Hello,

We make low-voltage busbar trunking for plant rooms and data halls. We need a combined tee and elbow section: one rigid fitting that takes a 1000 A feed in at its branch, sends it on round an elbow, and gives up to 630 A to a smaller run at the tap. Two separate fittings and a joint rarely fit under the ceiling. We expect 400 a year, at a works cost near €900.

It carries PE, L1, L2, L3 and N at 690 V, 50 Hz, with a full neutral and a PE of at least half a phase. Every leg should stand 50 kA for 1 s (105 kA peak) and 8 kV impulse. IEC 61439-6 applies: bars at most 70 K and housing 55 K above the room, IP54 once jointed, and 90 kg on top. Cable trays hang alongside, so keep each leg within 150 mm width and the whole within 270 mm height. Two fitters lift it: 45 kg at most.

The ends must meet our straight lengths (mm). From the tee's crossing, the housing ends 215 out on the branch and 265 on the tap. The elbow's centre line is 400 the other way; its leg points away from the branch and ends 120 out. Housings are 125 wide with level undersides, 160 high at 1000 A and 120 at the tap. Live blades are 4 thick at 15.5 pitch, L2 being 1.75 off centre toward PE; the PE blade is 2 thick, 35 off centre. All are tinned copper, 100 high (tap 60), reach 102 (tap 91) beyond the housing and are bare for the last 44. PE faces the tap on branch and elbow, and the branch on the tap. Earthed cheeks beside the blades measure 83 over their outsides; PE lies on its cheek. Joint covers need two M6 threads, 97 apart, 16 behind each end, top and bottom.

Our works cuts, folds, machines, welds, plates and paints; regular suppliers cast, forge, stamp, extrude and mould metals, plastics and rubber.

# The design

## What the feed and the fault ask

The blades fix the sections: 4 × 100 mm for the run, so 1000/400 = 2.5 A/mm², and 4 × 60 mm for the tap, so 630/240 = 2.63 A/mm². PE at 2 mm is half of each.

The 105 kA peak sets the structure. Between flat bars lying close together the push is at most μ₀/2 × (i/h)²: 0.69 MPa on 100 mm bars and 1.9 MPa on 60 mm bars. The field spreads at the edges, so I design for 0.6 and 1.6 MPa.

One second at 50 kA is 125 A/mm² in the run and takes its copper from 90 to about 206 °C. The tap reaches that at 30 kA. Its blade size is given, so this shortfall stays open until the buyer agrees to a fast breaker or a larger blade.

## Getting five bars past each other

From the branch, every bar must go both right to the elbow and left to the tap. L1 cannot go left without crossing PE, and N must cross all the others.

| Choice | Option | Verdict |
|---|---|---|
| Bars | Spaced in air | With 8 mm of air between, a 4 mm bar at 200 MPa needs a support about every 110 mm on the run and 70 mm on the tap. Loses |
| | Packed face to face between walls | Continuous support, and a direct way out for heat. Taken |
| Crossing | Links 100 mm high above the run | The box becomes 280 mm high, over the 270 limit. Loses |
| | Links 60 mm high, 20 mm above the run | 240 mm. Taken |
| Link joints | Laps with M10 bolts side by side | 8 of copper, 14.8 of head and nut and 8 of air make 31 mm a live pole: 123 for four, and 166 with PE and the walls, over the 150 width. Loses |
| | Welded edge to edge | Stays 4 mm thick in a 5.5 mm pitch. Taken |
| Conductor | One folded blank | Run and tap bar would need the same area of sheet. Loses |

So each conductor is a main bar bent into a Z, a tap bar, and a link that rises from the main bar's top edge, turns left above any poles in its way and drops onto the tap bar. The feet have 45° bevels on both faces and are welded through to the full section. Oxygen-free copper stays sound beside the welds.

## Insulating a conductor with a T in it

A sleeve can't pass over a T. Each live conductor gets 0.25 mm of seamless epoxy, then two half-lapped layers of 0.125 mm polyester tape: 0.75 mm in all, and 1.5 mm between phases. Under the links' feet, where no turn of tape can pass, folded sheets of the same film take its place. Bar corners are rounded to 1 mm so that they don't cut it. The packed stack is 24 mm wide. Beyond the housing it fans out to the 15.5 mm pitch.

## Walls that hold the stack shut

The side walls are channels with 8 mm webs. Taken as a strip between the covers, the web sees 0.6 × 110²/8 ÷ (8²/6) = 85 MPa on the run and 92 MPa on the tap, against 170 for 6063-T6, the softer of their two alloys. A 6 mm web would see 163 MPa on the tap, with nothing left for the places where flanges are cut back.

The box walls are 190 mm high. Untied, even 0.6 MPa would give 254 MPa. Eleven M6 ties therefore cross the box; on the tap and the branch they stand on both sides of the links' legs. They pass through laminate packing, never through a live bar, and stop on the packing instead of crushing the film. Live copper stays at least 7 mm from them, with packing between.

Three inner ties stand 13 mm from the box's corner welds. Softened 6061 bears only about 115 MPa there, against 185 at the edge of a tie's hole, so in a short circuit the walls could give way beside live bars. Both corner groups are therefore welded with ER4643 rod, which hardens with the walls, then sent out to be solution-treated, straightened and aged again. That brings the walls back to 240 MPa.

At the elbow the side walls' corner welds see the run's full 85 MPa. Softened 6063 bears about 65, so the four channels that meet there are 6061 too, which keeps about 115.

At the top and the foot of a run wall the thrust is 0.6 × 110/2 = 33 N/mm. The top rivets of the run's front wall are 130 mm apart and would take 4.3 kN each, more than the 3 mm cover bears round a rivet (about 4 kN). So two tongues on each cover enter grooves in the walls, and epoxy paste fills the 0.75 mm beside them. The rivets then mainly hold the covers down.

## One cover section, twelve lengths

Steel at the same thicknesses would add about 19 kg and break the 45 kg limit. Aluminium also extrudes with the tongues and grooves in place. The cost aim settles the rest: one cover profile, mitred and welded, makes all nine lengths on top and three below, about 860 m a year, with no press tools.

For 90 kg on the cover's lips, over 125 mm of length, the floor bends with 450 × 18.75 ÷ (125 × 3²/6) = 45 MPa. A 1.5 mm sheet would see 180.

The top cover steps up over the box. It needs room to drop into place, so it clears the six cleats at the box's ends by 1.5 mm; shims then fill that gap at the bolts.

| Pieces | Material | Process and what it asks |
|---|---|---|
| Covers, bases, tap and branch channels | 6063-T6 | Extruded, mitred, drilled, welded where they meet, painted; constant section |
| Box walls, the four channels that meet at the elbow | 6061-T6, stronger beside the corner welds | The same; the box's corner groups are heat-treated before painting |
| Cleats, shims | 5052-H32 | Laser; cleats folded at 4 mm inside radius |
| Main and tap bars | Oxygen-free copper | Flat bar, cut, bent (except L2's straight tap bar), tinned |
| Links, earth lug | Oxygen-free copper | Laser, bevelled; links bent |
| Strips, packing | GPO-3 laminate | Sawn; packing faced to the pressed stack |
| End blocks | A380 | Die-cast, since 2,400 a year repay a die; draft and pockets, then faced, drilled and tapped |
| End plates | S355 | Laser, folded, zinc-plated |
| Seals, gaskets | EPDM sponge | Die-cut |
| Bedding, seams | Epoxy paste, silicone | Gunned in |

Bought parts are the insulating tape and sheet, filler rod, 43 stainless rivets, M6 fasteners and washers, clinch nuts and the end plates' key studs.

## Earth, and ends that can't be swapped

A lug welded to the PE bar is drawn onto the box's front wall by three M6 bolts from outside; 9 mm wall holes give 1.5 mm of float. Bolts over bare laps carry the bond on to the covers. The end plates stand 4 mm beyond the blades and take knocks first. A stud lets each earth plate seat only on the PE side.

## Building it from the base up

1. Weld the housing groups, have the box's two corner groups heat-treated, and paint them all; weld, tin and insulate the conductors.
2. Lay the lower strips and seals, then PE, L1, L2, L3 and N in that order, so that each link passes only over bars already there.
3. Fit the packing, box walls, inner ties and earth bolts, then the channels. Press the stack, then rivet and bolt the walls to the base.
4. Fill the box's seams while it lies open. Fit the cleats, outer ties, upper strips and upper seals.
5. Lower and rivet the top cover, then shim and bolt it. Keep the stack pressed until the epoxy sets.
6. Add end blocks, gaskets, end plates and label.

## Check against the brief

| Target | Verdict |
|---|---|
| Joint ends | Met: positions, blades, 83 over the cheeks, M6 threads with 9.8 mm free |
| Full neutral, half PE | Met |
| 50 kA for 1 s | Run: not shown yet. The phases reach about 206 °C by calculation; the suppliers must give the film's and epoxy's limits for that second. PE, at the 60% that IEC 61439-1 asks, sees 150 A/mm² and would reach about 270 °C alone: the housing's share must be worked out, and L1's film changed if that is too small. **Tap: missed.** At the phases' 206 °C it takes 30 kA for 1 s, or 50 kA for 0.36 s; above 30 kA the upstream breaker must clear within 0.3 s, or the tap needs 400 mm² in blades, bars and links, which at 4 mm thick makes the box 280 high, over the limit. The buyer has yet to choose |
| 105 kA peak | To be tested; webs at 85 and 92 MPa by hand, about 120 estimated where flanges are cut back, and 185 at the edge of a tie's hole in the box walls, which bear 240, beside the corner welds too once these are heat-treated; 85 beside the elbow's corner welds, where softened 6061 bears about 115 |
| 8 kV impulse | Air at the bare blades met: 10.75 mm at the least, against 8. Film to be tested |
| 70 K and 55 K | To be tested; about 160 W lost, estimated rises 48 K and 20 K |
| IP54 | To be tested, with joints on |
| 90 kg | To be tested; 45 MPa by hand |
| 150 wide, 270 high | Met: 125 and 240 |
| 45 kg | Met: 32 kg estimated by length, about 36.5 summed by piece |
| €900 at 400 a year | Not costed; the shared profile, stock bar and cast blocks serve it. Copper, the outside heat treatment and assembly hours must be priced before release |

Two more weak spots stay open. Sealing depends on well-filled seams, so they are inspected before closing, and the IP54 test must bear them out. The body is riveted shut and is replaced whole, which the buyer still has to agree to.

design.py (build123d, millimetres) builds the pieces and their assembly, and ends with product, the parts list, where each made piece names the folder of its shop programs. Its other words: bodies: what moves as one, the first standing still; joins: how the copies of a body hold; joints: a tree, each at 0 in the pose drawn; flexible: thin and springy; cables: drawn only; order: each copy with the way it comes from, and how far; show: about six seconds of the product at work; set: formed after fitting; part_of: the larger machine; in_place: wound, tied or threaded where it sits; carries: the load of its use; yearly: how many are made in a year; spec: the ratings, loads, sizes and flows of such a product; tools: tool points with their payload. Part 1 of 2:

FILE: design.py
"""Sandwich busway fitting: a 1000 A run from the branch through the elbow, with a 630 A tap to the left."""
import math

from build123d import *


# Layout. The origin lies on the floor under the crossing of the tee.
X, Y, Z = Vector(1, 0, 0), Vector(0, 1, 0), Vector(0, 0, 1)
WIDTH = 125
TAP_LEG = 265
BRANCH_LEG = 215
RUN = 400
ELBOW_LEG = 120
BOX = 140  # crossing to the inside of each riser

# Conductors, in their order across the stack
POLES = ("PE", "L1", "L2", "L3", "N")
LIVE = POLES[1:]
BAR_T, PE_T = 4, 2
MAIN_BAR_H, TAP_BAR_H = 100, 60
EDGE_R = {BAR_T: 1, PE_T: 0.5}  # the corners of bars and links are rounded, so that they don't cut the insulation
EPOXY, TAPE_T, TAPE_LAYERS = 0.25, 0.125, 2  # a seamless coat on each welded conductor, and layers of half-lapped tape over it
FILM = EPOXY + TAPE_LAYERS * 2 * TAPE_T
TAPE_W, LAP_W = 19, 0.6
STACK_PITCH = BAR_T + 2 * FILM
STACK = PE_T + len(LIVE) * STACK_PITCH
BAR_R = 7  # inside of the stack at a corner
STACK_R = BAR_R + STACK / 2
TIP_PITCH, PE_TIP = 15.5, -35
MAIN_TIP, TAP_TIP, TIP_BARE = 102, 91, 44
TIP_BEVEL, TIP_LAND = 20, {BAR_T: 2.5, PE_T: 1.2}  # angle of the lead-in on both faces, and what it leaves of the end
FAN_FROM, FAN_TO, FAN_R = 7, 35, 15
THICK = {"PE": PE_T, **{pole: BAR_T for pole in LIVE}}
IN_STACK = {"PE": (PE_T - STACK) / 2, **{pole: PE_T - STACK / 2 + (k + 0.5) * STACK_PITCH for k, pole in enumerate(LIVE)}}
AT_TIP = {"PE": PE_TIP, **{pole: IN_STACK["L2"] + (k - 1) * TIP_PITCH for k, pole in enumerate(LIVE)}}

# Insulating strips on the edges of the stack
EDGE = 5  # from the live copper to the covers
STRIP_T, STRIP_W = EDGE - FILM, STACK - 1  # narrower than the thinnest stack, so that the webs press on the bars
UPPER_STRIP_T = 3  # clear of the top cover, which seats on the walls whatever the height of the stack
STRIP_GAP = STRIP_T - UPPER_STRIP_T

# Inside the tee box
LINK_OUT = 108  # crossing to the far edge of a link's legs, which leaves room for ties on both sides of them
LINK_IN = LINK_OUT - TAP_BAR_H
LINK_MID = (LINK_IN + LINK_OUT) / 2
LINK_GAP = 20  # links above the main bars
LINK_R = 5
TAP_BAR_END = LINK_IN - 4  # the weld runs out on the bar
ROOT_GAP, ROOT_FACE = 1.5, 0.5  # of the double-bevel welds on the bars' edges
LUG_X, LUG_L, LUG_H = 78, 118, 83  # the earth lug on the PE main bar
EARTH_X, EARTH_H, EARTH_PITCH = 65, 40, 25  # its bolts, from the crossing and above the bar
FLOAT_HOLE = 9  # for M6 between the welded lug and the wall: 1.5 of float each way
PACKING_HOLE, NUT_POCKET = 7.5, 15
PACKING_END, POST_START = LINK_IN - LINK_R - STRIP_GAP, LINK_OUT + FILM + STRIP_GAP  # the packing inside the links' legs, and the posts outside

# The ties that hold the box walls together in a short circuit: out from the crossing, and up from the row between main bars and links
INNER_TIE, OUTER_TIE, TOP_TIE = 33, 118, 52
RUN_INNER_TIES, BRANCH_INNER_TIES, TAP_INNER_TIES = [(50, 0)], [(INNER_TIE, 0)], [(INNER_TIE, z) for z in (-35, -15)]
MAIN_OUTER_TIES, TAP_OUTER_TIES = [(OUTER_TIE, z) for z in (0, TOP_TIE)], [(OUTER_TIE, z) for z in (-40, 12, TOP_TIE)]

# Cover section
WALL = 3
LIP_T, LIP_OUT, LIP_IN = 3.5, 22, 7
LIP_R = 1
COVER_H = WALL + LIP_OUT
TONGUE_W, TONGUE_H, TONGUE_R = 2.5, 2.5, 0.5  # two tongues lock into the side walls, and take their thrust in a short circuit
TONGUE_OUT = 5  # from the stack
TONGUE_LINE = STACK / 2 + TONGUE_OUT
DRAIN_D, DRAIN_BACK, DRAIN_PITCH = 12, 62, 94  # they drain the trays
LID_NOTCH, BASE_NOTCH = (BOX, WIDTH / 2), (TAP_LEG, -WIDTH / 2)  # where the branch passes an inner lip and a tongue

# The welds that stay as laid; the others are dressed flush
SEAM_L = 135
SEAM_DEPTH = 2  # V-groove under the bead of the elbow's mitre
SEAM_BEAD_R, LID_BEAD_R, BEAD_H, RIPPLE = 5, 3.5, 1.5, 3
LID_BEAD_L = 108

# Heights
BAR_Z = COVER_H + EDGE
PE_Z = COVER_H + STRIP_T  # the bare PE rests on the strips, as the insulation of the others does
LINK_Z = BAR_Z + MAIN_BAR_H + LINK_GAP
TIE_Z = LINK_Z - LINK_GAP / 2
TAP_SIDE_H = TAP_BAR_H + 2 * EDGE
MAIN_SIDE_H = MAIN_BAR_H + 2 * EDGE
BOX_SIDE_H = MAIN_SIDE_H + LINK_GAP + TAP_BAR_H
TAP_MID, MAIN_MID, BOX_MID = (COVER_H + h / 2 for h in (TAP_SIDE_H, MAIN_SIDE_H, BOX_SIDE_H))
TAP_TOP, MAIN_TOP, BOX_TOP = (COVER_H + h for h in (TAP_SIDE_H, MAIN_SIDE_H, BOX_SIDE_H))

# Side channels and box walls
FLANGE, FLANGE_T = 30, 4
WEB_T, WEB_R = 8, 3  # the webs hold the stack together in a short circuit, and bow too little to pry at flanges and rivets
OVER_WEBS = STACK + 2 * WEB_T
BEDDING_T = 0.75  # beside each tongue, for the scatter of the stack and the welded covers; epoxy paste fills it
BEDDING_H, BEDDING_LINE = TONGUE_H - TONGUE_R, TONGUE_LINE - (TONGUE_W + BEDDING_T) / 2
GROOVE_W, GROOVE_DEPTH = TONGUE_W + 2 * BEDDING_T, TONGUE_H + TONGUE_R
SCALLOP_L, SCALLOP_R, SCALLOP_DEPTH = 22, 10, 6  # the flanges clear an M10 washer at each drain hole
SIDE = STACK / 2 + FLANGE
MITRE_R = BAR_R + 1  # the corner of two inner walls is rounded, to lie inside the bend of the stack

# At each end of the box two cleats cover the seams between walls and channels, and are bolted to the riser
RISER_GAP = 1.5  # the top cover drops over the cleats with this much room at each riser, and is then shimmed
SHIM_L, SHIM_W, SHIM_R = 45, 15, 2
BOX_END = BOX - RISER_GAP
CLEAT_T, FOLD_R = 3, 4
CLEAT_L, CLEAT_GAP = 30, 1  # along the web, and off the covers
CLEAT_NOTCH = FLANGE_T + LIP_IN  # its leg clears the flanges while it is lifted over the base's lip
FOLD = FOLD_R + CLEAT_T
END_SLOT = 4.5  # between a box wall's flange and the cleat
BOX_WEB = BOX_END - CLEAT_T - END_SLOT  # where the box walls end
BUTT_GAP = 1.5  # from there to the channels' webs, which run on behind the cleats
NOSE = BOX_WEB + BUTT_GAP
NOSE_L = BOX - NOSE
CLEAT_LINE = (OVER_WEBS + CLEAT_T) / 2
CLEAT_PATH = [(BOX_END - CLEAT_L, CLEAT_LINE), (BOX_END - CLEAT_T / 2, CLEAT_LINE), (BOX_END - CLEAT_T / 2, SIDE)]

# Ties and earth bolts, from the middle of the stack with z toward the nut
BRANCH_TIES = [Plane((0, y, TIE_Z + z), Y, X) for y, z in BRANCH_INNER_TIES + MAIN_OUTER_TIES]
LEFT_TIES = [Plane((-x, 0, TIE_Z + z), X, Y) for x, z in TAP_INNER_TIES + TAP_OUTER_TIES]
RIGHT_TIES = [Plane((x, 0, TIE_Z + z), X, Y) for x, z in RUN_INNER_TIES + MAIN_OUTER_TIES]
TIES = BRANCH_TIES + LEFT_TIES + RIGHT_TIES
EARTHS = [Plane((EARTH_X + k * EARTH_PITCH, 0, PE_Z + MAIN_BAR_H + EARTH_H), X, Y) for k in (-1, 0, 1)]

# Rivets: 3/16 in with oval head, ASME B18.7; their places as (x, y) in the plan
RIVET_D, RIVET_HOLE, RIVET_LINE = 4.8, 5, 30
RIVET_HEAD_D, RIVET_HEAD_H, RIVET_R = 7.9, 1.5, 1.2
RIVET_TAIL_D, RIVET_TAIL_H, RIVET_BORE = 9, 1.5, 3.4
GRIP = WALL + FLANGE_T
BOTH = (-RIVET_LINE, RIVET_LINE)
TAP_RIVETS = [(x, y) for x in (-228, -158) for y in BOTH]
BRANCH_RIVETS = [(x, y) for y in (160, 192) for x in BOTH]  # by the riser and under the end block
RUN_FRONT_RIVETS = [(x, -RIVET_LINE) for x in (190, 320)]
RUN_BACK_RIVETS = [(x, RIVET_LINE) for x in (190, 380)]
ELBOW_RIVETS = [(RUN + RIVET_LINE, -3), (RUN + RIVET_LINE, -74), (RUN - RIVET_LINE, -95)]  # the last lies under the end block
LID_FRONT_RIVETS = [(x, -RIVET_LINE) for x in (-100, 85)]  # on the line of the others, clear of the flange's edge
FOOT_RIVETS = [(x, -RIVET_LINE) for x in (-88, -7, 102)]
BOX_BACK_RIVETS = [(x, RIVET_LINE) for x in (-120, 95)]  # on the line of the others, clear of the web
BOX_BRANCH_RIVETS = [(x, 95) for x in BOTH]

# Bolts that bond each wall to the base, as (x, y) in the plan, and the cleats to the top cover, up and across each riser
TAP_BOLTS = [(-182, y) for y in BOTH]
BRANCH_BOLTS = [(x, 175) for x in BOTH]
RUN_BOLTS = [(x, y) for x in (160, 270) for y in BOTH]
BOX_BACK_BOLTS = [(x, RIVET_LINE) for x in (-90, 60)]
BOX_BRANCH_BOLTS = [(x, 75) for x in BOTH]
RISER_BOLT_H, RISER_BOLT_PITCH, RISER_BOLT_LINE = 31, 24, 34
SHIMS = [(RISER_BOLT_H, s * RISER_BOLT_LINE) for s in (-1, 1)]
RISER_BOLTS = [(x + s * RISER_BOLT_PITCH / 2, y) for x, y in SHIMS for s in (-1, 1)]

# End blocks; their bosses take the M6 bolts (ISO 261) of the joint covers
BLOCK_W, BLOCK_L, BLOCK_H = 114, 32, LIP_OUT
BLOCK_WALL, BLOCK_R = 2.4, 1.5
BLOCK_WEB = 3
BLOCK_DRAFT, POCKET_DRAFT, POCKET_R = 1.5, 3, 0.8
BOSS_D, BOSS_PITCH, BOSS_TIE = 12, 97, 5
RIB_D, RIB_PITCH = 11, 30
RIB_THREAD = 14
BLOCK_STOCK = 0.7  # cast on the front and faced off

# End plates: the PE tip lies against the earth plate, and the neutral plate stands clear of N
PLATE_T, PLATE_R = 2.5, 2.5  # steel, so that a hand's 150 N at the tip doesn't bend them onto the bars
PLATE_PROUD = 4  # of the tips, so that the plates take a knock first
MAIN_PLATE_L, TAP_PLATE_L = MAIN_TIP + PLATE_PROUD, TAP_TIP + PLATE_PROUD
PLATE_INSET, PLATE_CORNER, PLATE_GAP = 2, 4, 1
OVER_PLATES = 83
EARTH_FOOT = PE_T / 2 - PE_TIP + PLATE_T
NEUTRAL_FOOT = OVER_PLATES - EARTH_FOOT
THROAT_CLEAR = 1.5  # between the feet and the stack
KEY_D, KEY_L, KEY_Y = 3, 6, 26  # a stud in each earth plate's foot, so that it seats on the PE side only
KEYWAY_W, KEYWAY_L = 5, 6  # its notch in the end of one cover, under the block

# Throat seals on the edges of the stack, gaskets beside it, and the label
SEAL_W, SEAL_OUT, SEAL_T, SEAL_R = 30, 11, 6, 2
SEAL_IN = 12  # its tail follows the strip, and the cover squeezes it to the lower strip's thickness
GASKET_W, GASKET_T, GASKET_GAP = 12, 6, 4  # free, and squeezed between channel and end plate
TAP_INNER, BRANCH_INNER, ELBOW_INNER = (leg - SEAL_IN for leg in (TAP_LEG, BRANCH_LEG, ELBOW_LEG))  # where the strips end
ELBOW_STRIP_L = ELBOW_INNER - STACK / 2 - STRIP_GAP
TAP_WEB, BRANCH_WEB, ELBOW_WEB = (leg - GASKET_GAP for leg in (TAP_LEG, BRANCH_LEG, ELBOW_LEG))  # where the channels end
LABEL_L, LABEL_W, LABEL_T, LABEL_R = 48, 20, 0.2, 2
LABEL_AT = (-221, 2)

# M6 fasteners
M6, M6_CORE, M6_CLEAR, M6_SINK = 6, 5, 6.6, 6.8
SCREW_L, BOLT_L, BOND_BOLT_L, TIE_BOLT_L, SCREW_TIP = 16, 18, 25, 60, 0.6
CLINCH_D, CLINCH_H, CLINCH_HOLE, CLINCH_SHANK = 11, 4, 8.7, 0.9
HEX_AF, HEX_H, NUT_H = 10, 4, 5.2
HEX_BLANK_D, HEX_BEVEL = 12, 0.8
CAP_D, CAP_H, CAP_KEY, CAP_SOCKET = 10, 6, 5, 3.3
WASHER_BORE, WASHER_D, LARGE_WASHER_D, WASHER_T = 6.4, 12, 18, 1.6
CONICAL_D, CONICAL_T, CONICAL_H = 14, 1.5, 1.7  # DIN 6796 as tightened; it stands 2 high when free
SPRING_BORE, SPRING_D, SPRING_T, SPRING_SLIT = 6.1, 11.8, 1.6, 0.8

# Where each length of cover lies: x along it, z outward from the face that bears on the side walls
TAP_COVER = Plane((-TAP_LEG, 0, TAP_TOP), X, Z)
TAP_RISER = Plane((-BOX, 0, TAP_TOP), Z, -X)
BOX_LID = Plane((-BOX, 0, BOX_TOP), X, Z)
MAIN_RISERS = [Plane(way * BOX + Z * MAIN_TOP, Z, way) for way in (X, Y)]
RUN_COVER = Plane((BOX, 0, MAIN_TOP), X, Z)
ELBOW_COVER = Plane((RUN, -ELBOW_LEG, MAIN_TOP), Y, Z)
BRANCH_LID = Plane((0, WIDTH / 2, BOX_TOP), Y, Z)
BRANCH_COVER = Plane((0, BRANCH_LEG, MAIN_TOP), -Y, Z)
RUN_BASE = Plane((-TAP_LEG, 0, COVER_H), X, -Z)
ELBOW_BASE = Plane((RUN, -ELBOW_LEG, COVER_H), Y, -Z)
BRANCH_BASE = Plane((0, BRANCH_LEG, COVER_H), -Y, -Z)
RISER_SEATS = [Location(riser) * Pos(x, y, WALL) for riser in (TAP_RISER, *MAIN_RISERS) for x, y in RISER_BOLTS]

# Where each side channel and box wall lies: x along it, y outward from the face that presses on the stack, z = 0 at half height
TAP_CHANNELS = [Plane((-TAP_WEB, s * STACK / 2, TAP_MID), X, Z * s) for s in (1, -1)]
BRANCH_CHANNELS = [Plane((s * STACK / 2, BRANCH_WEB, MAIN_MID), -Y, Z * s) for s in (1, -1)]
RUN_BACK_CHANNEL = Plane((NOSE, STACK / 2, MAIN_MID), X, Z)
RUN_FRONT_CHANNEL = Plane((NOSE, -STACK / 2, MAIN_MID), X, -Z)
ELBOW_OUTER_CHANNEL = Plane((RUN + STACK / 2, -ELBOW_WEB, MAIN_MID), Y, -Z)
ELBOW_INNER_CHANNEL = Plane((RUN - STACK / 2, -ELBOW_WEB, MAIN_MID), Y, Z)
FRONT_WALL = Plane((-BOX_WEB, -STACK / 2, BOX_MID), X, -Z)
LEFT_WALL, RIGHT_WALL = (Plane((s * BOX_WEB, STACK / 2, BOX_MID), X * -s, Z * -s) for s in (-1, 1))
BRANCH_LEFT_WALL, BRANCH_RIGHT_WALL = (Plane((s * STACK / 2, BOX_WEB, BOX_MID), -Y, Z * s) for s in (-1, 1))

# The three ends: the middle of the housing's end face with x outward, and the height of the side channels there
BRANCH_END = Location((0, BRANCH_LEG, MAIN_MID), (0, 0, 90))
ELBOW_END = Location((RUN, -ELBOW_LEG, MAIN_MID), (0, 0, -90))
TAP_END = Location((-TAP_LEG, 0, TAP_MID), (0, 0, 180))
ENDS = [(BRANCH_END, MAIN_SIDE_H), (ELBOW_END, MAIN_SIDE_H), (TAP_END, TAP_SIDE_H)]
OVER = Rot(180, 0, 0)
TURNS = (Rot(0, 0, 0), OVER)
EARTH_SIDES = [BRANCH_END, ELBOW_END * OVER, TAP_END * OVER]  # the same with y toward PE
NEUTRAL_SIDES = [side * OVER for side in EARTH_SIDES]
LOW = (Align.CENTER, Align.CENTER, Align.MIN)
HIGH = (Align.CENTER, Align.CENTER, Align.MAX)


def on(seat, points):
    """Points of the plan, as (x, y) of the piece that lies on that seat."""
    return [tuple(seat.to_local_coords(Vector(x, y, seat.origin.Z)))[:2] for x, y in points]


def saw_cut(x, mitre=0, bevel=0):
    """A cut across a section at x, turned by mitre in the plan and by bevel in the side view."""
    return Plane((x, 0, 0), z_dir=(1, -math.tan(math.radians(mitre)), -math.tan(math.radians(bevel))))


def ribbon(path, radii, t):
    """A band t thick along path, bent at each corner to its middle radius."""
    path = [Vector(p) for p in path]
    ways = [(b - a).normalized() for a, b in zip(path, path[1:])]
    sides, rounds = [], []
    for half in (t / 2, -t / 2):
        corners = []
        for point, a, b, radius in zip(path[1:], ways, ways[1:], radii):
            turn = a.cross(b).Z
            if abs(turn) > 1e-6:
                corners.append(point + Z.cross(a + b) * (half / (1 + a.dot(b))))
                rounds.append((corners[-1], radius - half * math.copysign(1, turn)))
        sides.append([path[0] + Z.cross(ways[0]) * half, *corners, path[-1] + Z.cross(ways[-1]) * half])
    with BuildSketch() as band:
        Polygon(*sides[1], *sides[0][::-1], align=None)
        for corner, radius in rounds:
            fillet(band.vertices().sort_by_distance(corner)[0], radius)
    return band.sketch


# ---- Covers: lengths of one extrusion


def cover_section():
    with BuildSketch(Plane.YZ.offset(-WIDTH)) as section:
        Rectangle(WIDTH, WALL, align=(Align.CENTER, Align.MIN))
        with Locations((0, (COVER_H - LIP_IN) / 2)), GridLocations(WIDTH - LIP_T, 0, 2, 1):
            Rectangle(LIP_T, COVER_H + LIP_IN)
        fillet(section.vertices(), LIP_R)
        with GridLocations(2 * TONGUE_LINE, 0, 2, 1):
            Rectangle(TONGUE_W, TONGUE_H, align=(Align.CENTER, Align.MAX))
        fillet(section.vertices().filter_by_position(Axis.X, -SIDE, SIDE), TONGUE_R)
    return section.sketch


def seam_groove():
    with BuildPart() as part:
        with BuildSketch(Plane.YZ):
            Polygon((0, -SEAM_DEPTH), (SEAM_DEPTH, 0), (-SEAM_DEPTH, 0), align=None)
        extrude(amount=SEAM_L / 2, both=True)
        with GridLocations(SEAM_L, 0, 2, 1):
            Cone(0, SEAM_DEPTH, SEAM_DEPTH, align=HIGH)
    return part.part


def cover(length, start=0, end=0, mitre=0, rivets=(), bolts=(), block=False, keyed=False, notch=None):
    """start, end: bevels of the two cuts; mitre: of the far cut; block: an end block sits at x = 0; keyed: an earth plate's stud enters there."""
    with BuildPart() as part:
        extrude(cover_section(), length + 2 * WIDTH)
        split(bisect_by=saw_cut(0, bevel=start), keep=Keep.TOP)
        split(bisect_by=saw_cut(length, mitre, end), keep=Keep.BOTTOM)
        if mitre:
            with Locations(Location((length, 0, WALL), (0, 0, 90 - mitre))):
                add(seam_groove(), mode=Mode.SUBTRACT)
        if rivets:
            with Locations(*rivets):
                Hole(RIVET_HOLE / 2)
        if bolts:
            with Locations(*bolts):
                Hole(M6_CLEAR / 2)
        if keyed:
            with BuildSketch(), Locations((0, -KEY_Y)):
                SlotOverall(2 * KEYWAY_L, KEYWAY_W)
            extrude(amount=WALL, mode=Mode.SUBTRACT)
        if block:
            with Locations((BLOCK_L / 2, 0)), GridLocations(0, BOSS_PITCH, 1, 2):
                Hole(M6_CLEAR / 2)
            with Locations((DRAIN_BACK, 0)), GridLocations(0, DRAIN_PITCH, 1, 2):
                Hole(DRAIN_D / 2)
        if notch:
            with Locations(notch):
                Box(WIDTH - 2 * LIP_T, 4 * LIP_T, LIP_IN, align=HIGH, mode=Mode.SUBTRACT)
                Box(OVER_WEBS, WIDTH, TONGUE_H, align=HIGH, mode=Mode.SUBTRACT)
    return part.part


def make_tap_cover():
    return cover(TAP_LEG - BOX, end=-45, rivets=on(TAP_COVER, TAP_RIVETS), block=True)


def make_tap_riser():
    return cover(BOX_TOP - TAP_TOP, start=45, end=45, bolts=RISER_BOLTS)


def make_box_lid():
    return cover(2 * BOX, start=-45, end=45, rivets=on(BOX_LID, LID_FRONT_RIVETS + BOX_BACK_RIVETS), notch=LID_NOTCH)


def make_main_riser():
    return cover(BOX_TOP - MAIN_TOP, start=45, end=45, bolts=RISER_BOLTS)


def make_run_cover():
    return cover(RUN - BOX, start=45, mitre=45, rivets=on(RUN_COVER, RUN_FRONT_RIVETS + RUN_BACK_RIVETS))


def make_elbow_cover():
    return cover(ELBOW_LEG, mitre=-45, rivets=on(ELBOW_COVER, ELBOW_RIVETS), block=True)


def make_branch_lid():
    return cover(BOX - WIDTH / 2, end=45, rivets=on(BRANCH_LID, BOX_BRANCH_RIVETS))


def make_branch_cover():
    return cover(BRANCH_LEG - BOX, end=-45, rivets=on(BRANCH_COVER, BRANCH_RIVETS), block=True, keyed=True)


def make_run_base():
    rivets = TAP_RIVETS + FOOT_RIVETS + BOX_BACK_RIVETS + RUN_FRONT_RIVETS + RUN_BACK_RIVETS
    bolts = TAP_BOLTS + BOX_BACK_BOLTS + RUN_BOLTS
    return cover(TAP_LEG + RUN, mitre=-45, rivets=on(RUN_BASE, rivets), bolts=on(RUN_BASE, bolts), block=True, keyed=True, notch=BASE_NOTCH)


def make_elbow_base():
    return cover(ELBOW_LEG, mitre=45, rivets=on(ELBOW_BASE, ELBOW_RIVETS), block=True, keyed=True)


def make_branch_base():
    rivets, bolts = BRANCH_RIVETS + BOX_BRANCH_RIVETS, BRANCH_BOLTS + BOX_BRANCH_BOLTS
    return cover(BRANCH_LEG - WIDTH / 2, rivets=on(BRANCH_BASE, rivets), bolts=on(BRANCH_BASE, bolts), block=True)


def ripples(length, radius):
    """A run of weld metal along x, which stands BEAD_H above z = 0."""
    with BuildPart() as part:
        with BuildSketch(Plane.XY.offset(BEAD_H - radius)):
            with GridLocations(RIPPLE, 0, length // RIPPLE + 1, 1):
                Circle(radius)
            split(bisect_by=Plane.XZ)
        revolve(axis=Axis((0, 0, BEAD_H - radius), X))
    return part.part


def make_mitre_weld():
    with BuildPart() as part:
        add(ripples(SEAM_L, SEAM_BEAD_R))
        split(bisect_by=Plane.XY)
        add(seam_groove())
    return part.part


def make_lid_weld():
    """It lies round the outside corner of lid and riser."""
    with BuildPart() as part:
        with Locations((0, LID_BEAD_R - BEAD_H)):
            add(ripples(LID_BEAD_L, LID_BEAD_R))
        Box(WIDTH, 2 * LID_BEAD_R, 2 * LID_BEAD_R, align=(Align.CENTER, Align.MIN, Align.MAX), mode=Mode.SUBTRACT)
    return part.part


# ---- Side channels and the walls of the tee box: one section in three heights


def channel_section(height):
    with BuildSketch(Plane.YZ) as section:
        Rectangle(FLANGE, height, align=(Align.MIN, Align.CENTER))
        with Locations((WEB_T, 0)):
            RectangleRounded(FLANGE, height - 2 * FLANGE_T, WEB_R, align=(Align.MIN, Align.CENTER), mode=Mode.SUBTRACT)
        with Locations((TONGUE_OUT, 0)), GridLocations(0, height, 1, 2):
            RectangleRounded(GROOVE_W, 2 * GROOVE_DEPTH, TONGUE_R, mode=Mode.SUBTRACT)
    return section.sketch


def channel(height, length, seats, rivets, bolts=(), mitre=0, drain=False, nose=None):
    """seats: where its copies lie; bolts go through the flange that is the lower one there; drain: it passes a pair of drain holes;
    nose: the end at which the web alone runs on behind a cleat."""
    with BuildPart() as part:
        extrude(channel_section(height), length + 2 * FLANGE)
        split(bisect_by=saw_cut(length, mitre), keep=Keep.BOTTOM)
        if mitre < 0:
            with BuildSketch(), Locations((length - MITRE_R, MITRE_R)):
                Rectangle(MITRE_R, MITRE_R, align=(Align.MIN, Align.MAX))
                Circle(MITRE_R, mode=Mode.SUBTRACT)
            extrude(amount=height / 2, both=True, mode=Mode.SUBTRACT)
        if drain:
            with BuildSketch(), Locations((DRAIN_BACK - GASKET_GAP, FLANGE - SCALLOP_DEPTH + SCALLOP_R)):
                SlotOverall(SCALLOP_L, 2 * SCALLOP_R)
            extrude(amount=height / 2, both=True, mode=Mode.SUBTRACT)
        if nose is not None:
            with Locations((nose, WEB_T + FLANGE / 2)):
                Box(2 * NOSE_L, FLANGE, height, mode=Mode.SUBTRACT)
        if rivets:
            with Locations(*[(x, y) for x, y in on(seats[0], rivets) if y > 0]):
                Hole(RIVET_HOLE / 2)
        if bolts:
            with Locations(*[(x, y, -seat.z_dir.Z * height / 2) for seat in seats for x, y in on(seat, bolts) if y > 0]):
                Hole(M6_CLEAR / 2, FLANGE_T)
    return part.part


def make_tap_channel():
    return channel(TAP_SIDE_H, TAP_WEB - NOSE, TAP_CHANNELS, TAP_RIVETS, TAP_BOLTS, drain=True, nose=TAP_WEB - NOSE)


def make_branch_channel():
    return channel(MAIN_SIDE_H, BRANCH_WEB - NOSE, BRANCH_CHANNELS, BRANCH_RIVETS, BRANCH_BOLTS, drain=True, nose=BRANCH_WEB - NOSE)


def make_run_back_channel():
    return channel(MAIN_SIDE_H, RUN - NOSE + STACK / 2, [RUN_BACK_CHANNEL], RUN_BACK_RIVETS, RUN_BOLTS, mitre=45, nose=0)


def make_run_front_channel():
    return channel(MAIN_SIDE_H, RUN - NOSE - STACK / 2, [RUN_FRONT_CHANNEL], RUN_FRONT_RIVETS, RUN_BOLTS, mitre=-45, nose=0)


def make_elbow_outer_channel():
    return channel(MAIN_SIDE_H, ELBOW_WEB + STACK / 2, [ELBOW_OUTER_CHANNEL], ELBOW_RIVETS, mitre=45, drain=True)


def make_elbow_inner_channel():
    return channel(MAIN_SIDE_H, ELBOW_WEB - STACK / 2, [ELBOW_INNER_CHANNEL], ELBOW_RIVETS, mitre=-45, drain=True)


def box_wall(seat, length, lid_rivets, foot_rivets, ties, foot_bolts=(), earths=(), mitre=0):
    """A channel as high as the box, with the holes for ties and earth bolts in its web."""
    with BuildPart() as part:
        add(channel(BOX_SIDE_H, length, [seat], (), foot_bolts, mitre))
        with Locations(Location(seat).inverse()):
            with Locations(*[(x, y, z) for z, rivets in ((BOX_TOP, lid_rivets), (COVER_H, foot_rivets)) for x, y in rivets]):
                Hole(RIVET_HOLE / 2, FLANGE_T)
            with Locations(*ties):
                Hole(M6_CLEAR / 2, STACK)
            if earths:
                with Locations(*earths):
                    Hole(FLOAT_HOLE / 2, STACK)
    return part.part


def rear_wall(seat, rivets, ties, bolts):
    """Two of them are mitred and welded into each rear corner of the box."""
    return box_wall(seat, BOX_WEB - STACK / 2, rivets, rivets, ties, bolts, mitre=-45)


def make_box_front_wall():
    return box_wall(FRONT_WALL, 2 * BOX_WEB, LID_FRONT_RIVETS, FOOT_RIVETS, LEFT_TIES + RIGHT_TIES, earths=EARTHS)


def make_box_left_wall():
    return rear_wall(LEFT_WALL, BOX_BACK_RIVETS, LEFT_TIES, BOX_BACK_BOLTS)


def make_box_right_wall():
    return rear_wall(RIGHT_WALL, BOX_BACK_RIVETS, RIGHT_TIES, BOX_BACK_BOLTS)


def make_branch_left_wall():
    return rear_wall(BRANCH_LEFT_WALL, BOX_BRANCH_RIVETS, BRANCH_TIES, BOX_BRANCH_BOLTS)


def make_branch_right_wall():
    return rear_wall(BRANCH_RIGHT_WALL, BOX_BRANCH_RIVETS, BRANCH_TIES, BOX_BRANCH_BOLTS)


def riser_holes(top):
    """Where the bolts of a riser that stands on a cover at that height enter the left cleat."""
    return [Vector(BOX_END, y, top + x - BOX_MID) for x, y in RISER_BOLTS if y > 0]


def cleat(top, ties, right=False):
    """An angle that the outer ties hold on a box wall: x outward from the crossing, z = 0 at half height; left and right as seen from there."""
    with BuildPart() as part:
        extrude(ribbon(CLEAT_PATH, [FOLD_R + CLEAT_T / 2], CLEAT_T), BOX_SIDE_H / 2 - CLEAT_GAP, both=True)
        with BuildSketch(Plane.XZ):
            with GridLocations(0, BOX_SIDE_H, 1, 2):
                Rectangle(2 * (BOX_END - FOLD), 2 * CLEAT_NOTCH)
            with Locations(*[(x, TIE_Z + z - BOX_MID) for x, z in ties]):
                Circle(M6_CLEAR / 2)
        extrude(amount=-SIDE, mode=Mode.SUBTRACT)
        with Locations(*[Plane(at, Y, X) for at in riser_holes(top)]):
            Hole(M6_CLEAR / 2, CLEAT_T)
        if right:
            mirror(about=Plane.XZ, mode=Mode.REPLACE)
    return part.part


def make_main_left_cleat():
    return cleat(MAIN_TOP, MAIN_OUTER_TIES)


def make_main_right_cleat():
    return cleat(MAIN_TOP, MAIN_OUTER_TIES, right=True)


def make_tap_left_cleat():
    return cleat(TAP_TOP, TAP_OUTER_TIES)


def make_tap_right_cleat():
    return cleat(TAP_TOP, TAP_OUTER_TIES, right=True)


def make_riser_shim():
    """Bare aluminium, picked from sheets of 0.5 to 3 to fill the gap that the seated cover leaves."""
    with BuildPart() as part:
        with BuildSketch():
            RectangleRounded(SHIM_L, SHIM_W, SHIM_R)
            with GridLocations(RISER_BOLT_PITCH, 0, 2, 1):
                Circle(M6_CLEAR / 2, mode=Mode.SUBTRACT)
        extrude(amount=RISER_GAP)
    return part.part


# ---- Conductors. Their origin is the crossing of the tee, at the bars' lower edge.


def main_path(pole, out=MAIN_TIP):
    """Corners and radii of a main bar from above: from the branch's fan to the elbow's, out beyond each end of the housing."""
    s, tip = IN_STACK[pole], AT_TIP[pole]
    fan = [(tip, out), (tip, FAN_TO), (s, FAN_FROM)]
    path = [*((x, BRANCH_LEG + d) for x, d in fan), (s, s), (RUN + s, s), *((RUN + x, -ELBOW_LEG - d) for x, d in fan[::-1])]
    return path, [FAN_R, FAN_R, STACK_R - s, STACK_R + s, FAN_R, FAN_R]


def tap_path(pole, out=TAP_TIP, end=TAP_BAR_END):
    y, tip = -IN_STACK[pole], -AT_TIP[pole]
    return [(-TAP_LEG - out, tip), (-TAP_LEG - FAN_TO, tip), (-TAP_LEG - FAN_FROM, y), (-end, y)], [FAN_R, FAN_R]


def link_path(pole, far=LINK_OUT):
    s = IN_STACK[pole]
    return [(-far, -s), (s, -s), (s, far)], [STACK_R + s]


def link_feet(pole):
    """The middle of each weld, on the top edges of tap bar and main bar, with x along it."""
    s = IN_STACK[pole]
    return [Location((-LINK_MID, -s, TAP_BAR_H)), Location((s, LINK_MID, MAIN_BAR_H), (0, 0, 90))]


def on_edge(path, radii, t, height, r, blind=False):
    """A flat section with corners of radius r, which stands on edge along path; blind: its far end is rounded too."""
    with BuildPart() as part:
        extrude(ribbon(path, radii, t), height)
        rims = part.edges().filter_by(Axis.Z, reverse=True).filter_by(lambda e: not math.isclose(e.length, t))
        end = part.faces().sort_by(Axis.X)[-1].edges() if blind else []
        fillet([*rims, *end], r)
    return part.part


def bar(pole, path, radii, height, tips):
    """tips: the place of each bare end and the way it points; it is bevelled to enter the joint pack."""
    t = THICK[pole]
    with BuildPart() as part:
        add(on_edge(path, radii, t, height, EDGE_R[t], blind=len(tips) == 1))
        with BuildSketch(*[Plane(Vector(place), way, Z) for place, way in tips]):
            with Locations((0, TIP_LAND[t] / 2)):
                Polygon((0, 0), (0, t / 2), (-t / 2 / math.tan(math.radians(TIP_BEVEL)), t / 2), align=None)
            mirror(about=Plane.XZ)
        extrude(amount=height, mode=Mode.SUBTRACT)
    return part.part


def main_bar(pole):
    path, radii = main_path(pole)
    return bar(pole, path, radii, MAIN_BAR_H, [(path[0], Y), (path[-1], -Y)])


def tap_bar(pole):
    path, radii = tap_path(pole)
    return bar(pole, path, radii, TAP_BAR_H, [(path[0], -X)])


def weld_groove(length):
    """What a foot gives up for its weld on a bar's edge at z = 0: the root gap, and a bevel of 45 degrees on each face."""
    with BuildPart() as part:
        with BuildSketch(Plane.YZ):
            Polygon((0, -BAR_T), (BAR_T, -BAR_T), (BAR_T, ROOT_GAP + BAR_T - ROOT_FACE / 2), (ROOT_FACE / 2, ROOT_GAP), (0, ROOT_GAP), align=None)
            mirror(about=Plane.YZ)
        extrude(amount=length / 2, both=True)
    return part.part


def edge_weld(length, t):
    """Laid from both sides right through the root gap, and dressed flush to the foot's full section."""
    with BuildPart() as part:
        with BuildSketch():
            RectangleRounded(length, t, EDGE_R[t])
        extrude(amount=BAR_T, both=True)
        add(weld_groove(length), mode=Mode.INTERSECT)
        with BuildSketch(Plane.YZ):
            RectangleRounded(t, TAP_BAR_H, EDGE_R[t], align=(Align.CENTER, Align.MAX))
        extrude(amount=length, both=True, mode=Mode.SUBTRACT)
    return part.part


def arch(pole, film=0, sunk=0):
    """From the top edge of a tap bar, over the other poles, to the top edge of its main bar; film adds the insulation, and sunk lengthens the legs."""
    t = THICK[pole] + 2 * film
    far, near = LINK_OUT + film, LINK_IN - film
    under, top = LINK_Z - BAR_Z - film, LINK_Z - BAR_Z + TAP_BAR_H + film
    with BuildPart() as part:
        extrude(Plane.XY.offset(TAP_BAR_H - sunk) * ribbon(*link_path(pole, far), t), top - TAP_BAR_H + sunk)
        Box(2 * near, 2 * near, under, align=LOW, mode=Mode.SUBTRACT)
        Box(2 * STACK, 2 * BOX, MAIN_BAR_H - sunk, align=LOW, mode=Mode.SUBTRACT)
        across = part.edges().filter_by(lambda e: abs(e.length - t) < 1e-3 and max(-e.center().X, e.center().Y) > near - 1)
        inner, outer = (across.filter_by_position(Axis.Z, z - 1, z + 1) for z in (under, top))
        fillet(inner, LINK_R - film)
        fillet(outer, LINK_R + film)
        rims = part.edges().filter_by(lambda e: abs(e.length - t) > 1e-3 and e.bounding_box().max.Z > MAIN_BAR_H + 1)
        fillet(rims, EDGE_R[THICK[pole]] + film)
    return part.part


def link(pole):
    with BuildPart() as part:
        add(arch(pole))
        with Locations(*link_feet(pole)):
            add(weld_groove(TAP_BAR_H), mode=Mode.SUBTRACT)
    return part.part


def tape_laps(path, radii, height, end):
    """The edges of the tape's turns on the fan at that end of the housing; path is that of the whole bar, out to its bare tips."""
    with BuildPart() as part:
        with Locations(end), Locations((FAN_TO, 0)), GridLocations(TAPE_W / 2, 0, 5, 1):
            Box(LAP_W, OVER_PLATES, height + 2 * EDGE)
        with Locations((0, 0, BAR_Z + TAPE_T - FILM)):
            add(on_edge(path, radii, STACK_PITCH - 2 * TAPE_T, height + 2 * (FILM - TAPE_T), EDGE_R[BAR_T] + FILM - TAPE_T), mode=Mode.SUBTRACT)
    return part.part


def insulation(pole):
    """Two layers of film over the coat, each closed round all edges of bars, links and welds; the three tips stay bare.
    They are half-lapped tape, wound in opposite hands and crossed through the corners of each T. Under a link's foot, where no turn can pass,
    each layer is a saddle of two plies, folded round the bar and up the leg. The inner saddle runs on 25 beyond the outer in all three ways,
    so that the outer tape laps it by that much within the same build. Coat and layers are drawn as one skin"""
    main, tap = main_path(pole, MAIN_TIP - TIP_BARE), tap_path(pole, TAP_TIP - TIP_BARE, TAP_BAR_END - FILM)
    r = EDGE_R[BAR_T] + FILM
    with BuildPart() as part:
        with Locations((0, 0, -FILM)):
            add(on_edge(*main, STACK_PITCH, MAIN_BAR_H + 2 * FILM, r))
            add(on_edge(*tap, STACK_PITCH, TAP_BAR_H + 2 * FILM, r, blind=True))
        add(arch(pole, FILM, BAR_T))
        with Locations((0, 0, -BAR_Z)):
            for end, side_h in ENDS:
                add(tape_laps(*(tap_path if end is TAP_END else main_path)(pole), side_h - 2 * EDGE, end), mode=Mode.SUBTRACT)
        for copper in (main_bar(pole), arch(pole, sunk=BAR_T), tap_bar(pole)):
            add(copper, mode=Mode.SUBTRACT)
    return part.part


def make_link_weld():
    return edge_weld(TAP_BAR_H, BAR_T)


def make_pe_link_weld():
    return edge_weld(TAP_BAR_H, PE_T)


def make_lug_weld():
    return edge_weld(LUG_L, PE_T)


def lug_outline():
    """Upward from the middle of the bar's edge, with the holes for the clinch nuts and those that the ties pass."""
    with BuildSketch() as outline:
        with Locations((0, ROOT_GAP)):
            Rectangle(LUG_L, LUG_H - ROOT_GAP, align=(Align.CENTER, Align.MIN))
        fillet(outline.vertices().group_by(Axis.Y)[-1], LINK_R)
        with Locations((EARTH_X - LUG_X, EARTH_H)), GridLocations(EARTH_PITCH, 0, len(EARTHS), 1):
            Circle(CLINCH_HOLE / 2, mode=Mode.SUBTRACT)
        with Locations(*[(tie.origin.X - LUG_X, tie.origin.Z - PE_Z - MAIN_BAR_H) for tie in RIGHT_TIES]):
            Circle(FLOAT_HOLE / 2, mode=Mode.SUBTRACT)
    return outline.sketch


def make_earth_lug():
    """It stands on the PE main bar and lies against the front wall, with the bar's full section beside the ties' holes."""
    with BuildPart() as part:
        extrude(Plane.XZ * lug_outline(), PE_T / 2, both=True)
        add(weld_groove(LUG_L), mode=Mode.SUBTRACT)
    return part.part


def make_pe_main_bar():
    return main_bar("PE")


def make_l1_main_bar():
    return main_bar("L1")


def make_l2_main_bar():
    return main_bar("L2")


def make_l3_main_bar():
    return main_bar("L3")


def make_n_main_bar():
    return main_bar("N")


def make_pe_tap_bar():
    return tap_bar("PE")


def make_l1_tap_bar():
    return tap_bar("L1")


def make_l2_tap_bar():
    return tap_bar("L2")


def make_l3_tap_bar():
    return tap_bar("L3")


def make_n_tap_bar():
    return tap_bar("N")


def make_pe_link():
    return link("PE")


def make_l1_link():
    return link("L1")


def make_l2_link():
    return link("L2")


def make_l3_link():
    return link("L3")


def make_n_link():
    return link("N")


def make_l1_insulation():
    return insulation("L1")


def make_l2_insulation():
    return insulation("L2")


def make_l3_insulation():
    return insulation("L3")


def make_n_insulation():
    return insulation("N")


# ---- Strips between the bars' edges and the covers; packing and sealant in the tee box; the bedding of the tongues


def strip(length, t=UPPER_STRIP_T):
    with BuildPart() as part:
        Box(length, STRIP_W, t, align=(Align.MIN, Align.CENTER, Align.MIN))
    return part.part


def make_run_lower_strip():
    return strip(TAP_INNER + RUN + STACK / 2 - STRIP_GAP, STRIP_T)


def make_branch_lower_strip():
    return strip(BRANCH_INNER - STACK / 2 - STRIP_GAP, STRIP_T)


def make_elbow_strip():
    return strip(ELBOW_STRIP_L, STRIP_T)


def make_elbow_upper_strip():
    return strip(ELBOW_STRIP_L)


def make_tap_upper_strip():
    return strip(TAP_INNER - BOX)


def make_branch_upper_strip():
    return strip(BRANCH_INNER - BOX)


def make_long_strip():
    return strip(RUN - BOX + STACK / 2 - STRIP_GAP)


def make_medium_strip():
    return strip(LINK_OUT + STACK / 2)


def make_short_strip():
    return strip(LINK_OUT - STACK / 2)


def packing(start, end, bottom, top, ties, t=STACK, nuts=()):
    """A spacer between the box walls, faced to what the pressed stack measures beside it, or up to 0.05 more: the ties stop on it, and don't pinch the bars.
    It sleeves the ties and the lug's nuts; x runs outward from the crossing, z = 0 between main bars and links."""
    with BuildPart() as part:
        with BuildSketch(Plane.XZ):
            with Locations((start, bottom - TIE_Z)):
                Rectangle(end - start, top - bottom, align=Align.MIN)
            with Locations(*ties):
                Circle(PACKING_HOLE / 2, mode=Mode.SUBTRACT)
            if nuts:
                with Locations(*nuts):
                    Circle(NUT_POCKET / 2, mode=Mode.SUBTRACT)
        extrude(amount=t / 2, both=True)
    return part.part


def make_run_packing():
    """With the earth lug, it is as thick as the stack."""
    nuts = [(bolt.origin.X, bolt.origin.Z - TIE_Z) for bolt in EARTHS]
    return packing(STACK_R, BOX_END, MAIN_TOP - STRIP_T, BOX_TOP - STRIP_GAP, RUN_INNER_TIES + MAIN_OUTER_TIES, STACK - PE_T, nuts)


def make_tap_packing():
    return packing(STACK_R, PACKING_END, COVER_H + STRIP_T, LINK_Z - FILM - STRIP_GAP, TAP_INNER_TIES)


def make_branch_packing():
    return packing(STACK_R, PACKING_END, MAIN_TOP - STRIP_T, LINK_Z - FILM - STRIP_GAP, BRANCH_INNER_TIES)


def make_tap_post():
    return packing(POST_START, BOX_END, TAP_TOP - STRIP_T, BOX_TOP - STRIP_GAP, TAP_OUTER_TIES)


def make_branch_post():
    return packing(POST_START, BOX_END, MAIN_TOP - STRIP_T, BOX_TOP - STRIP_GAP, MAIN_OUTER_TIES)


def seam_sealant(side_h):
    """Two-part silicone at one end of the box, gunned in while that lies open. It fills the butts of the webs, which the cleats then cover,
    and the rooms between packing and cleats, where the riser's tongues sink into it wet; x runs outward from the crossing, z = 0 on the base."""
    with BuildPart() as part:
        with BuildSketch(Plane.XZ), Locations((BOX_WEB, BOX_SIDE_H)):
            Rectangle(BUTT_GAP, BOX_SIDE_H, align=(Align.MIN, Align.MAX))
            Rectangle(BOX - BOX_WEB, BOX_SIDE_H - side_h, align=(Align.MIN, Align.MAX))
        extrude(amount=OVER_WEBS / 2, both=True)
        Box(2 * BOX_END, STACK, BOX_SIDE_H, align=LOW, mode=Mode.SUBTRACT)
        with BuildSketch(*[Plane.XZ.offset(s * TONGUE_LINE) for s in (1, -1)]), Locations((0, BOX_SIDE_H / 2)):
            Rectangle(2 * BOX, BOX_SIDE_H)
            offset(amount=-TONGUE_H, mode=Mode.SUBTRACT)
        extrude(amount=TONGUE_W / 2, both=True, mode=Mode.SUBTRACT)
    return part.part


def make_seam_sealant():
    return seam_sealant(MAIN_SIDE_H)


def make_tap_seam_sealant():
    return seam_sealant(TAP_SIDE_H)


def bedding(length, turn=0):
    """Epoxy paste in a wall's groove, along x and then by turn along y. It sets with the stack pressed, so that the wall bears on the tongue without play.
    It also seals the lap; only the layer that is in compression is drawn"""
    with BuildPart() as part:
        with BuildSketch():
            Rectangle(length, BEDDING_T, align=(Align.MIN, Align.CENTER))
            if turn:
                with Locations((length, turn / 2)):
                    Rectangle(BEDDING_T, abs(turn) + BEDDING_T)
        extrude(amount=BEDDING_H / 2, both=True)
    return part.part


def make_tap_bedding():
    return bedding(TAP_WEB - BOX)


def make_branch_bedding():
    return bedding(BRANCH_WEB - BOX)


def make_outer_bedding():
    return bedding(RUN - BOX + BEDDING_LINE, -ELBOW_WEB - BEDDING_LINE)


def make_inner_bedding():
    return bedding(RUN - BOX - BEDDING_LINE, BEDDING_LINE - ELBOW_WEB)


def make_front_bedding():
    return bedding(2 * BOX_WEB)


def make_rear_bedding():
    return bedding(BOX_WEB - BEDDING_LINE, BOX_WEB - BEDDING_LINE)

# ---- The ends


def block_casting():
    """Alike above and below its middle web, where the die parts."""
    half, depth = BLOCK_H / 2, (BLOCK_H - BLOCK_WEB) / 2
    with BuildPart() as part:
        with BuildSketch():
            with Locations((-BLOCK_L, 0)):
                RectangleRounded(BLOCK_L + BLOCK_STOCK, BLOCK_W, BLOCK_R, align=(Align.MIN, Align.CENTER))
        extrude(amount=half, taper=BLOCK_DRAFT)
        with BuildSketch(Plane((-BLOCK_L / 2, 0, half), X, -Z)):
            Rectangle(BLOCK_L - 2 * BLOCK_WALL, BLOCK_W - 2 * BLOCK_WALL)
            with GridLocations(0, BOSS_PITCH, 1, 2):
                Circle(BOSS_D / 2, mode=Mode.SUBTRACT)
            with GridLocations(0, BOSS_PITCH + BOSS_D, 1, 2):
                Rectangle(BOSS_TIE, BOSS_D, mode=Mode.SUBTRACT)
            offset(amount=-BLOCK_R, kind=Kind.INTERSECTION)
            offset(amount=BLOCK_R)
        extrude(amount=depth, taper=POCKET_DRAFT, mode=Mode.SUBTRACT)
        with BuildSketch(Plane.YZ) as ribs:
            Rectangle(2 * RIB_PITCH, BLOCK_WEB)
            with GridLocations(RIB_PITCH, 0, 2, 1):
                Circle(RIB_D / 2)
            fillet(ribs.vertices().filter_by(lambda v: abs(v.X) < RIB_PITCH - 1), BLOCK_R)
            split(bisect_by=Plane.ZX)
        extrude(amount=BLOCK_WALL / 2 - BLOCK_L)
        floor = part.faces().filter_by(lambda f: BLOCK_WEB / 4 < f.bounding_box().max.Z < half - 1)
        edges = [edge for face in floor for edge in face.edges()]
        fillet([edge for edge in edges if edges.count(edge) == 1], POCKET_R)
        mirror(about=Plane.XY)
    return part.part


def make_end_block():
    """The front, x = 0, is faced square for the end plates; bosses and ribs are tapped M6."""
    with BuildPart() as part:
        add(block_casting())
        split(bisect_by=Plane.YZ, keep=Keep.BOTTOM)
        with Locations(*[Plane((-BLOCK_L / 2, 0, s * BLOCK_H / 2), X, Z * s) for s in (1, -1)]), GridLocations(0, BOSS_PITCH, 1, 2):
            CounterSinkHole(M6 / 2, M6_SINK / 2, counter_sink_angle=90)
        with Locations(Plane.YZ), GridLocations(RIB_PITCH, 0, 2, 1):
            CounterSinkHole(M6 / 2, M6_SINK / 2, RIB_THREAD, 90)
        with Locations(Plane((-BLOCK_L, 0, 0), Y, -X)), GridLocations(RIB_PITCH, 0, 2, 1):
            CounterSinkHole(M6_CORE / 2, M6_SINK / 2, counter_sink_angle=90)
    return part.part


def foot_openings(side_h, keyed):
    """What is cut out of a pair of end plates: the throat, four screw holes, and the hole for an earth plate's stud."""
    with BuildSketch() as openings:
        RectangleRounded(STACK + 2 * THROAT_CLEAR, side_h + 2 * (SEAL_T - STRIP_T), THROAT_CLEAR)
        with GridLocations(RIB_PITCH, side_h + 2 * WALL + BLOCK_H, 2, 2):
            Circle(M6_CLEAR / 2)
        if keyed:
            with Locations(key_place(side_h)):
                Circle(KEY_D / 2)
    return openings.sketch


def key_place(side_h):
    """Across and up from the middle of an end: before the cover's floor, and just clear of the block."""
    return KEY_Y, side_h / 2 + WALL - PLATE_GAP - KEY_D / 2


def plate_path(length, foot):
    return [(PLATE_T / 2, PLATE_GAP / 2), (PLATE_T / 2, foot - PLATE_T / 2), (length, foot - PLATE_T / 2)], [PLATE_R + PLATE_T / 2]


def end_plate(side_h, length, foot, keyed=False):
    """An angle beside the fan. Its foot shuts the side channel, squeezes the gasket and is screwed to both blocks."""
    with BuildPart() as part:
        extrude(ribbon(*plate_path(length, foot), PLATE_T), side_h / 2 + COVER_H - PLATE_INSET, both=True)
        fillet(part.edges().filter_by(Axis.Y).group_by(Axis.X)[-1], PLATE_CORNER)
        extrude(Plane.YZ * foot_openings(side_h, keyed), PLATE_T, mode=Mode.SUBTRACT)
    return part.part


def make_main_earth_plate():
    return end_plate(MAIN_SIDE_H, MAIN_PLATE_L, EARTH_FOOT, keyed=True)


def make_main_neutral_plate():
    return end_plate(MAIN_SIDE_H, MAIN_PLATE_L, NEUTRAL_FOOT)


def make_tap_earth_plate():
    return end_plate(TAP_SIDE_H, TAP_PLATE_L, EARTH_FOOT, keyed=True)


def make_tap_neutral_plate():
    return end_plate(TAP_SIDE_H, TAP_PLATE_L, NEUTRAL_FOOT)


def make_throat_seal():
    """Closed-cell EPDM sponge at its free thickness, so soft that the stack's own weight seats it on the strips.
    The tail plugs the room over the stack's edge; the head covers the root of the fan."""
    with BuildPart() as part:
        with BuildSketch():
            with Locations((PLATE_T, 0)):
                RectangleRounded(SEAL_OUT - PLATE_T, SEAL_W, SEAL_R, align=(Align.MIN, Align.CENTER))
                Rectangle(SEAL_IN + PLATE_T, STACK, align=(Align.MAX, Align.CENTER))
        extrude(amount=SEAL_T)
    return part.part


def gasket(side_h):
    """Self-adhesive closed-cell EPDM sponge on the end of a channel, at its free thickness; it is notched for the covers' tongues."""
    with BuildPart() as part:
        with BuildSketch(Plane.YZ):
            Rectangle(GASKET_W, side_h, align=(Align.MIN, Align.CENTER))
            with Locations((TONGUE_OUT, 0)), GridLocations(0, side_h, 1, 2):
                Rectangle(TONGUE_W, 2 * TONGUE_H, mode=Mode.SUBTRACT)
        extrude(amount=GASKET_T)
    return part.part


def make_main_gasket():
    return gasket(MAIN_SIDE_H)


def make_tap_gasket():
    return gasket(TAP_SIDE_H)


def make_phase_label():
    with BuildPart() as part:
        with BuildSketch():
            RectangleRounded(LABEL_W, LABEL_L, LABEL_R)
        extrude(amount=LABEL_T)
    return part.part


# ---- Standard parts


def make_rivet():
    """Semi-tubular rivet as set through a cover and a flange, its tail rolled over."""
    with BuildPart() as part:
        Cylinder(RIVET_HEAD_D / 2, RIVET_HEAD_H, align=LOW)
        Cylinder(RIVET_D / 2, GRIP, align=HIGH)
        with Locations((0, 0, -GRIP)):
            Cylinder(RIVET_TAIL_D / 2, RIVET_TAIL_H, align=HIGH)
            rims = part.edges().filter_by(GeomType.CIRCLE).sort_by(Axis.Z)
            fillet([rims[0], rims[-1]], RIVET_R)
            Cylinder(RIVET_BORE / 2, 2 * RIVET_TAIL_H, mode=Mode.SUBTRACT)
    return part.part


def hexagon(height):
    with BuildPart() as part:
        Cylinder(HEX_BLANK_D / 2, height, align=LOW)
        chamfer(part.edges().filter_by(GeomType.CIRCLE), HEX_BEVEL)
        with BuildSketch():
            RegularPolygon(HEX_AF / 2, 6, major_radius=False)
        extrude(amount=height, mode=Mode.INTERSECT)
    return part.part


def hex_bolt(length):
    with BuildPart() as part:
        Cylinder(M6 / 2, length, align=HIGH)
        chamfer(part.edges().sort_by(Axis.Z)[0], SCREW_TIP)
        add(hexagon(HEX_H))
    return part.part


def make_block_bolt():
    return hex_bolt(BOLT_L)


def make_earth_bolt():
    return hex_bolt(BOLT_L)


def make_bond_bolt():
    return hex_bolt(BOND_BOLT_L)


def make_tie_bolt():
    return hex_bolt(TIE_BOLT_L)


def make_plate_screw():
    with BuildPart() as part:
        Cylinder(M6 / 2, SCREW_L, align=HIGH)
        Cylinder(CAP_D / 2, CAP_H, align=LOW)
        rims = part.edges().sort_by(Axis.Z)
        chamfer([rims[0], rims[-1]], SCREW_TIP)
        with BuildSketch(Plane.XY.offset(CAP_H)):
            RegularPolygon(CAP_KEY / 2, 6, major_radius=False)
        extrude(amount=-CAP_SOCKET, mode=Mode.SUBTRACT)
    return part.part


def make_nut():
    with BuildPart() as part:
        add(hexagon(NUT_H))
        Hole(M6 / 2)
    return part.part


def make_clinch_nut():
    with BuildPart() as part:
        Cylinder(CLINCH_D / 2, CLINCH_H, align=LOW)
        Cylinder(CLINCH_HOLE / 2, CLINCH_SHANK, align=HIGH)
        Hole(M6 / 2)
    return part.part
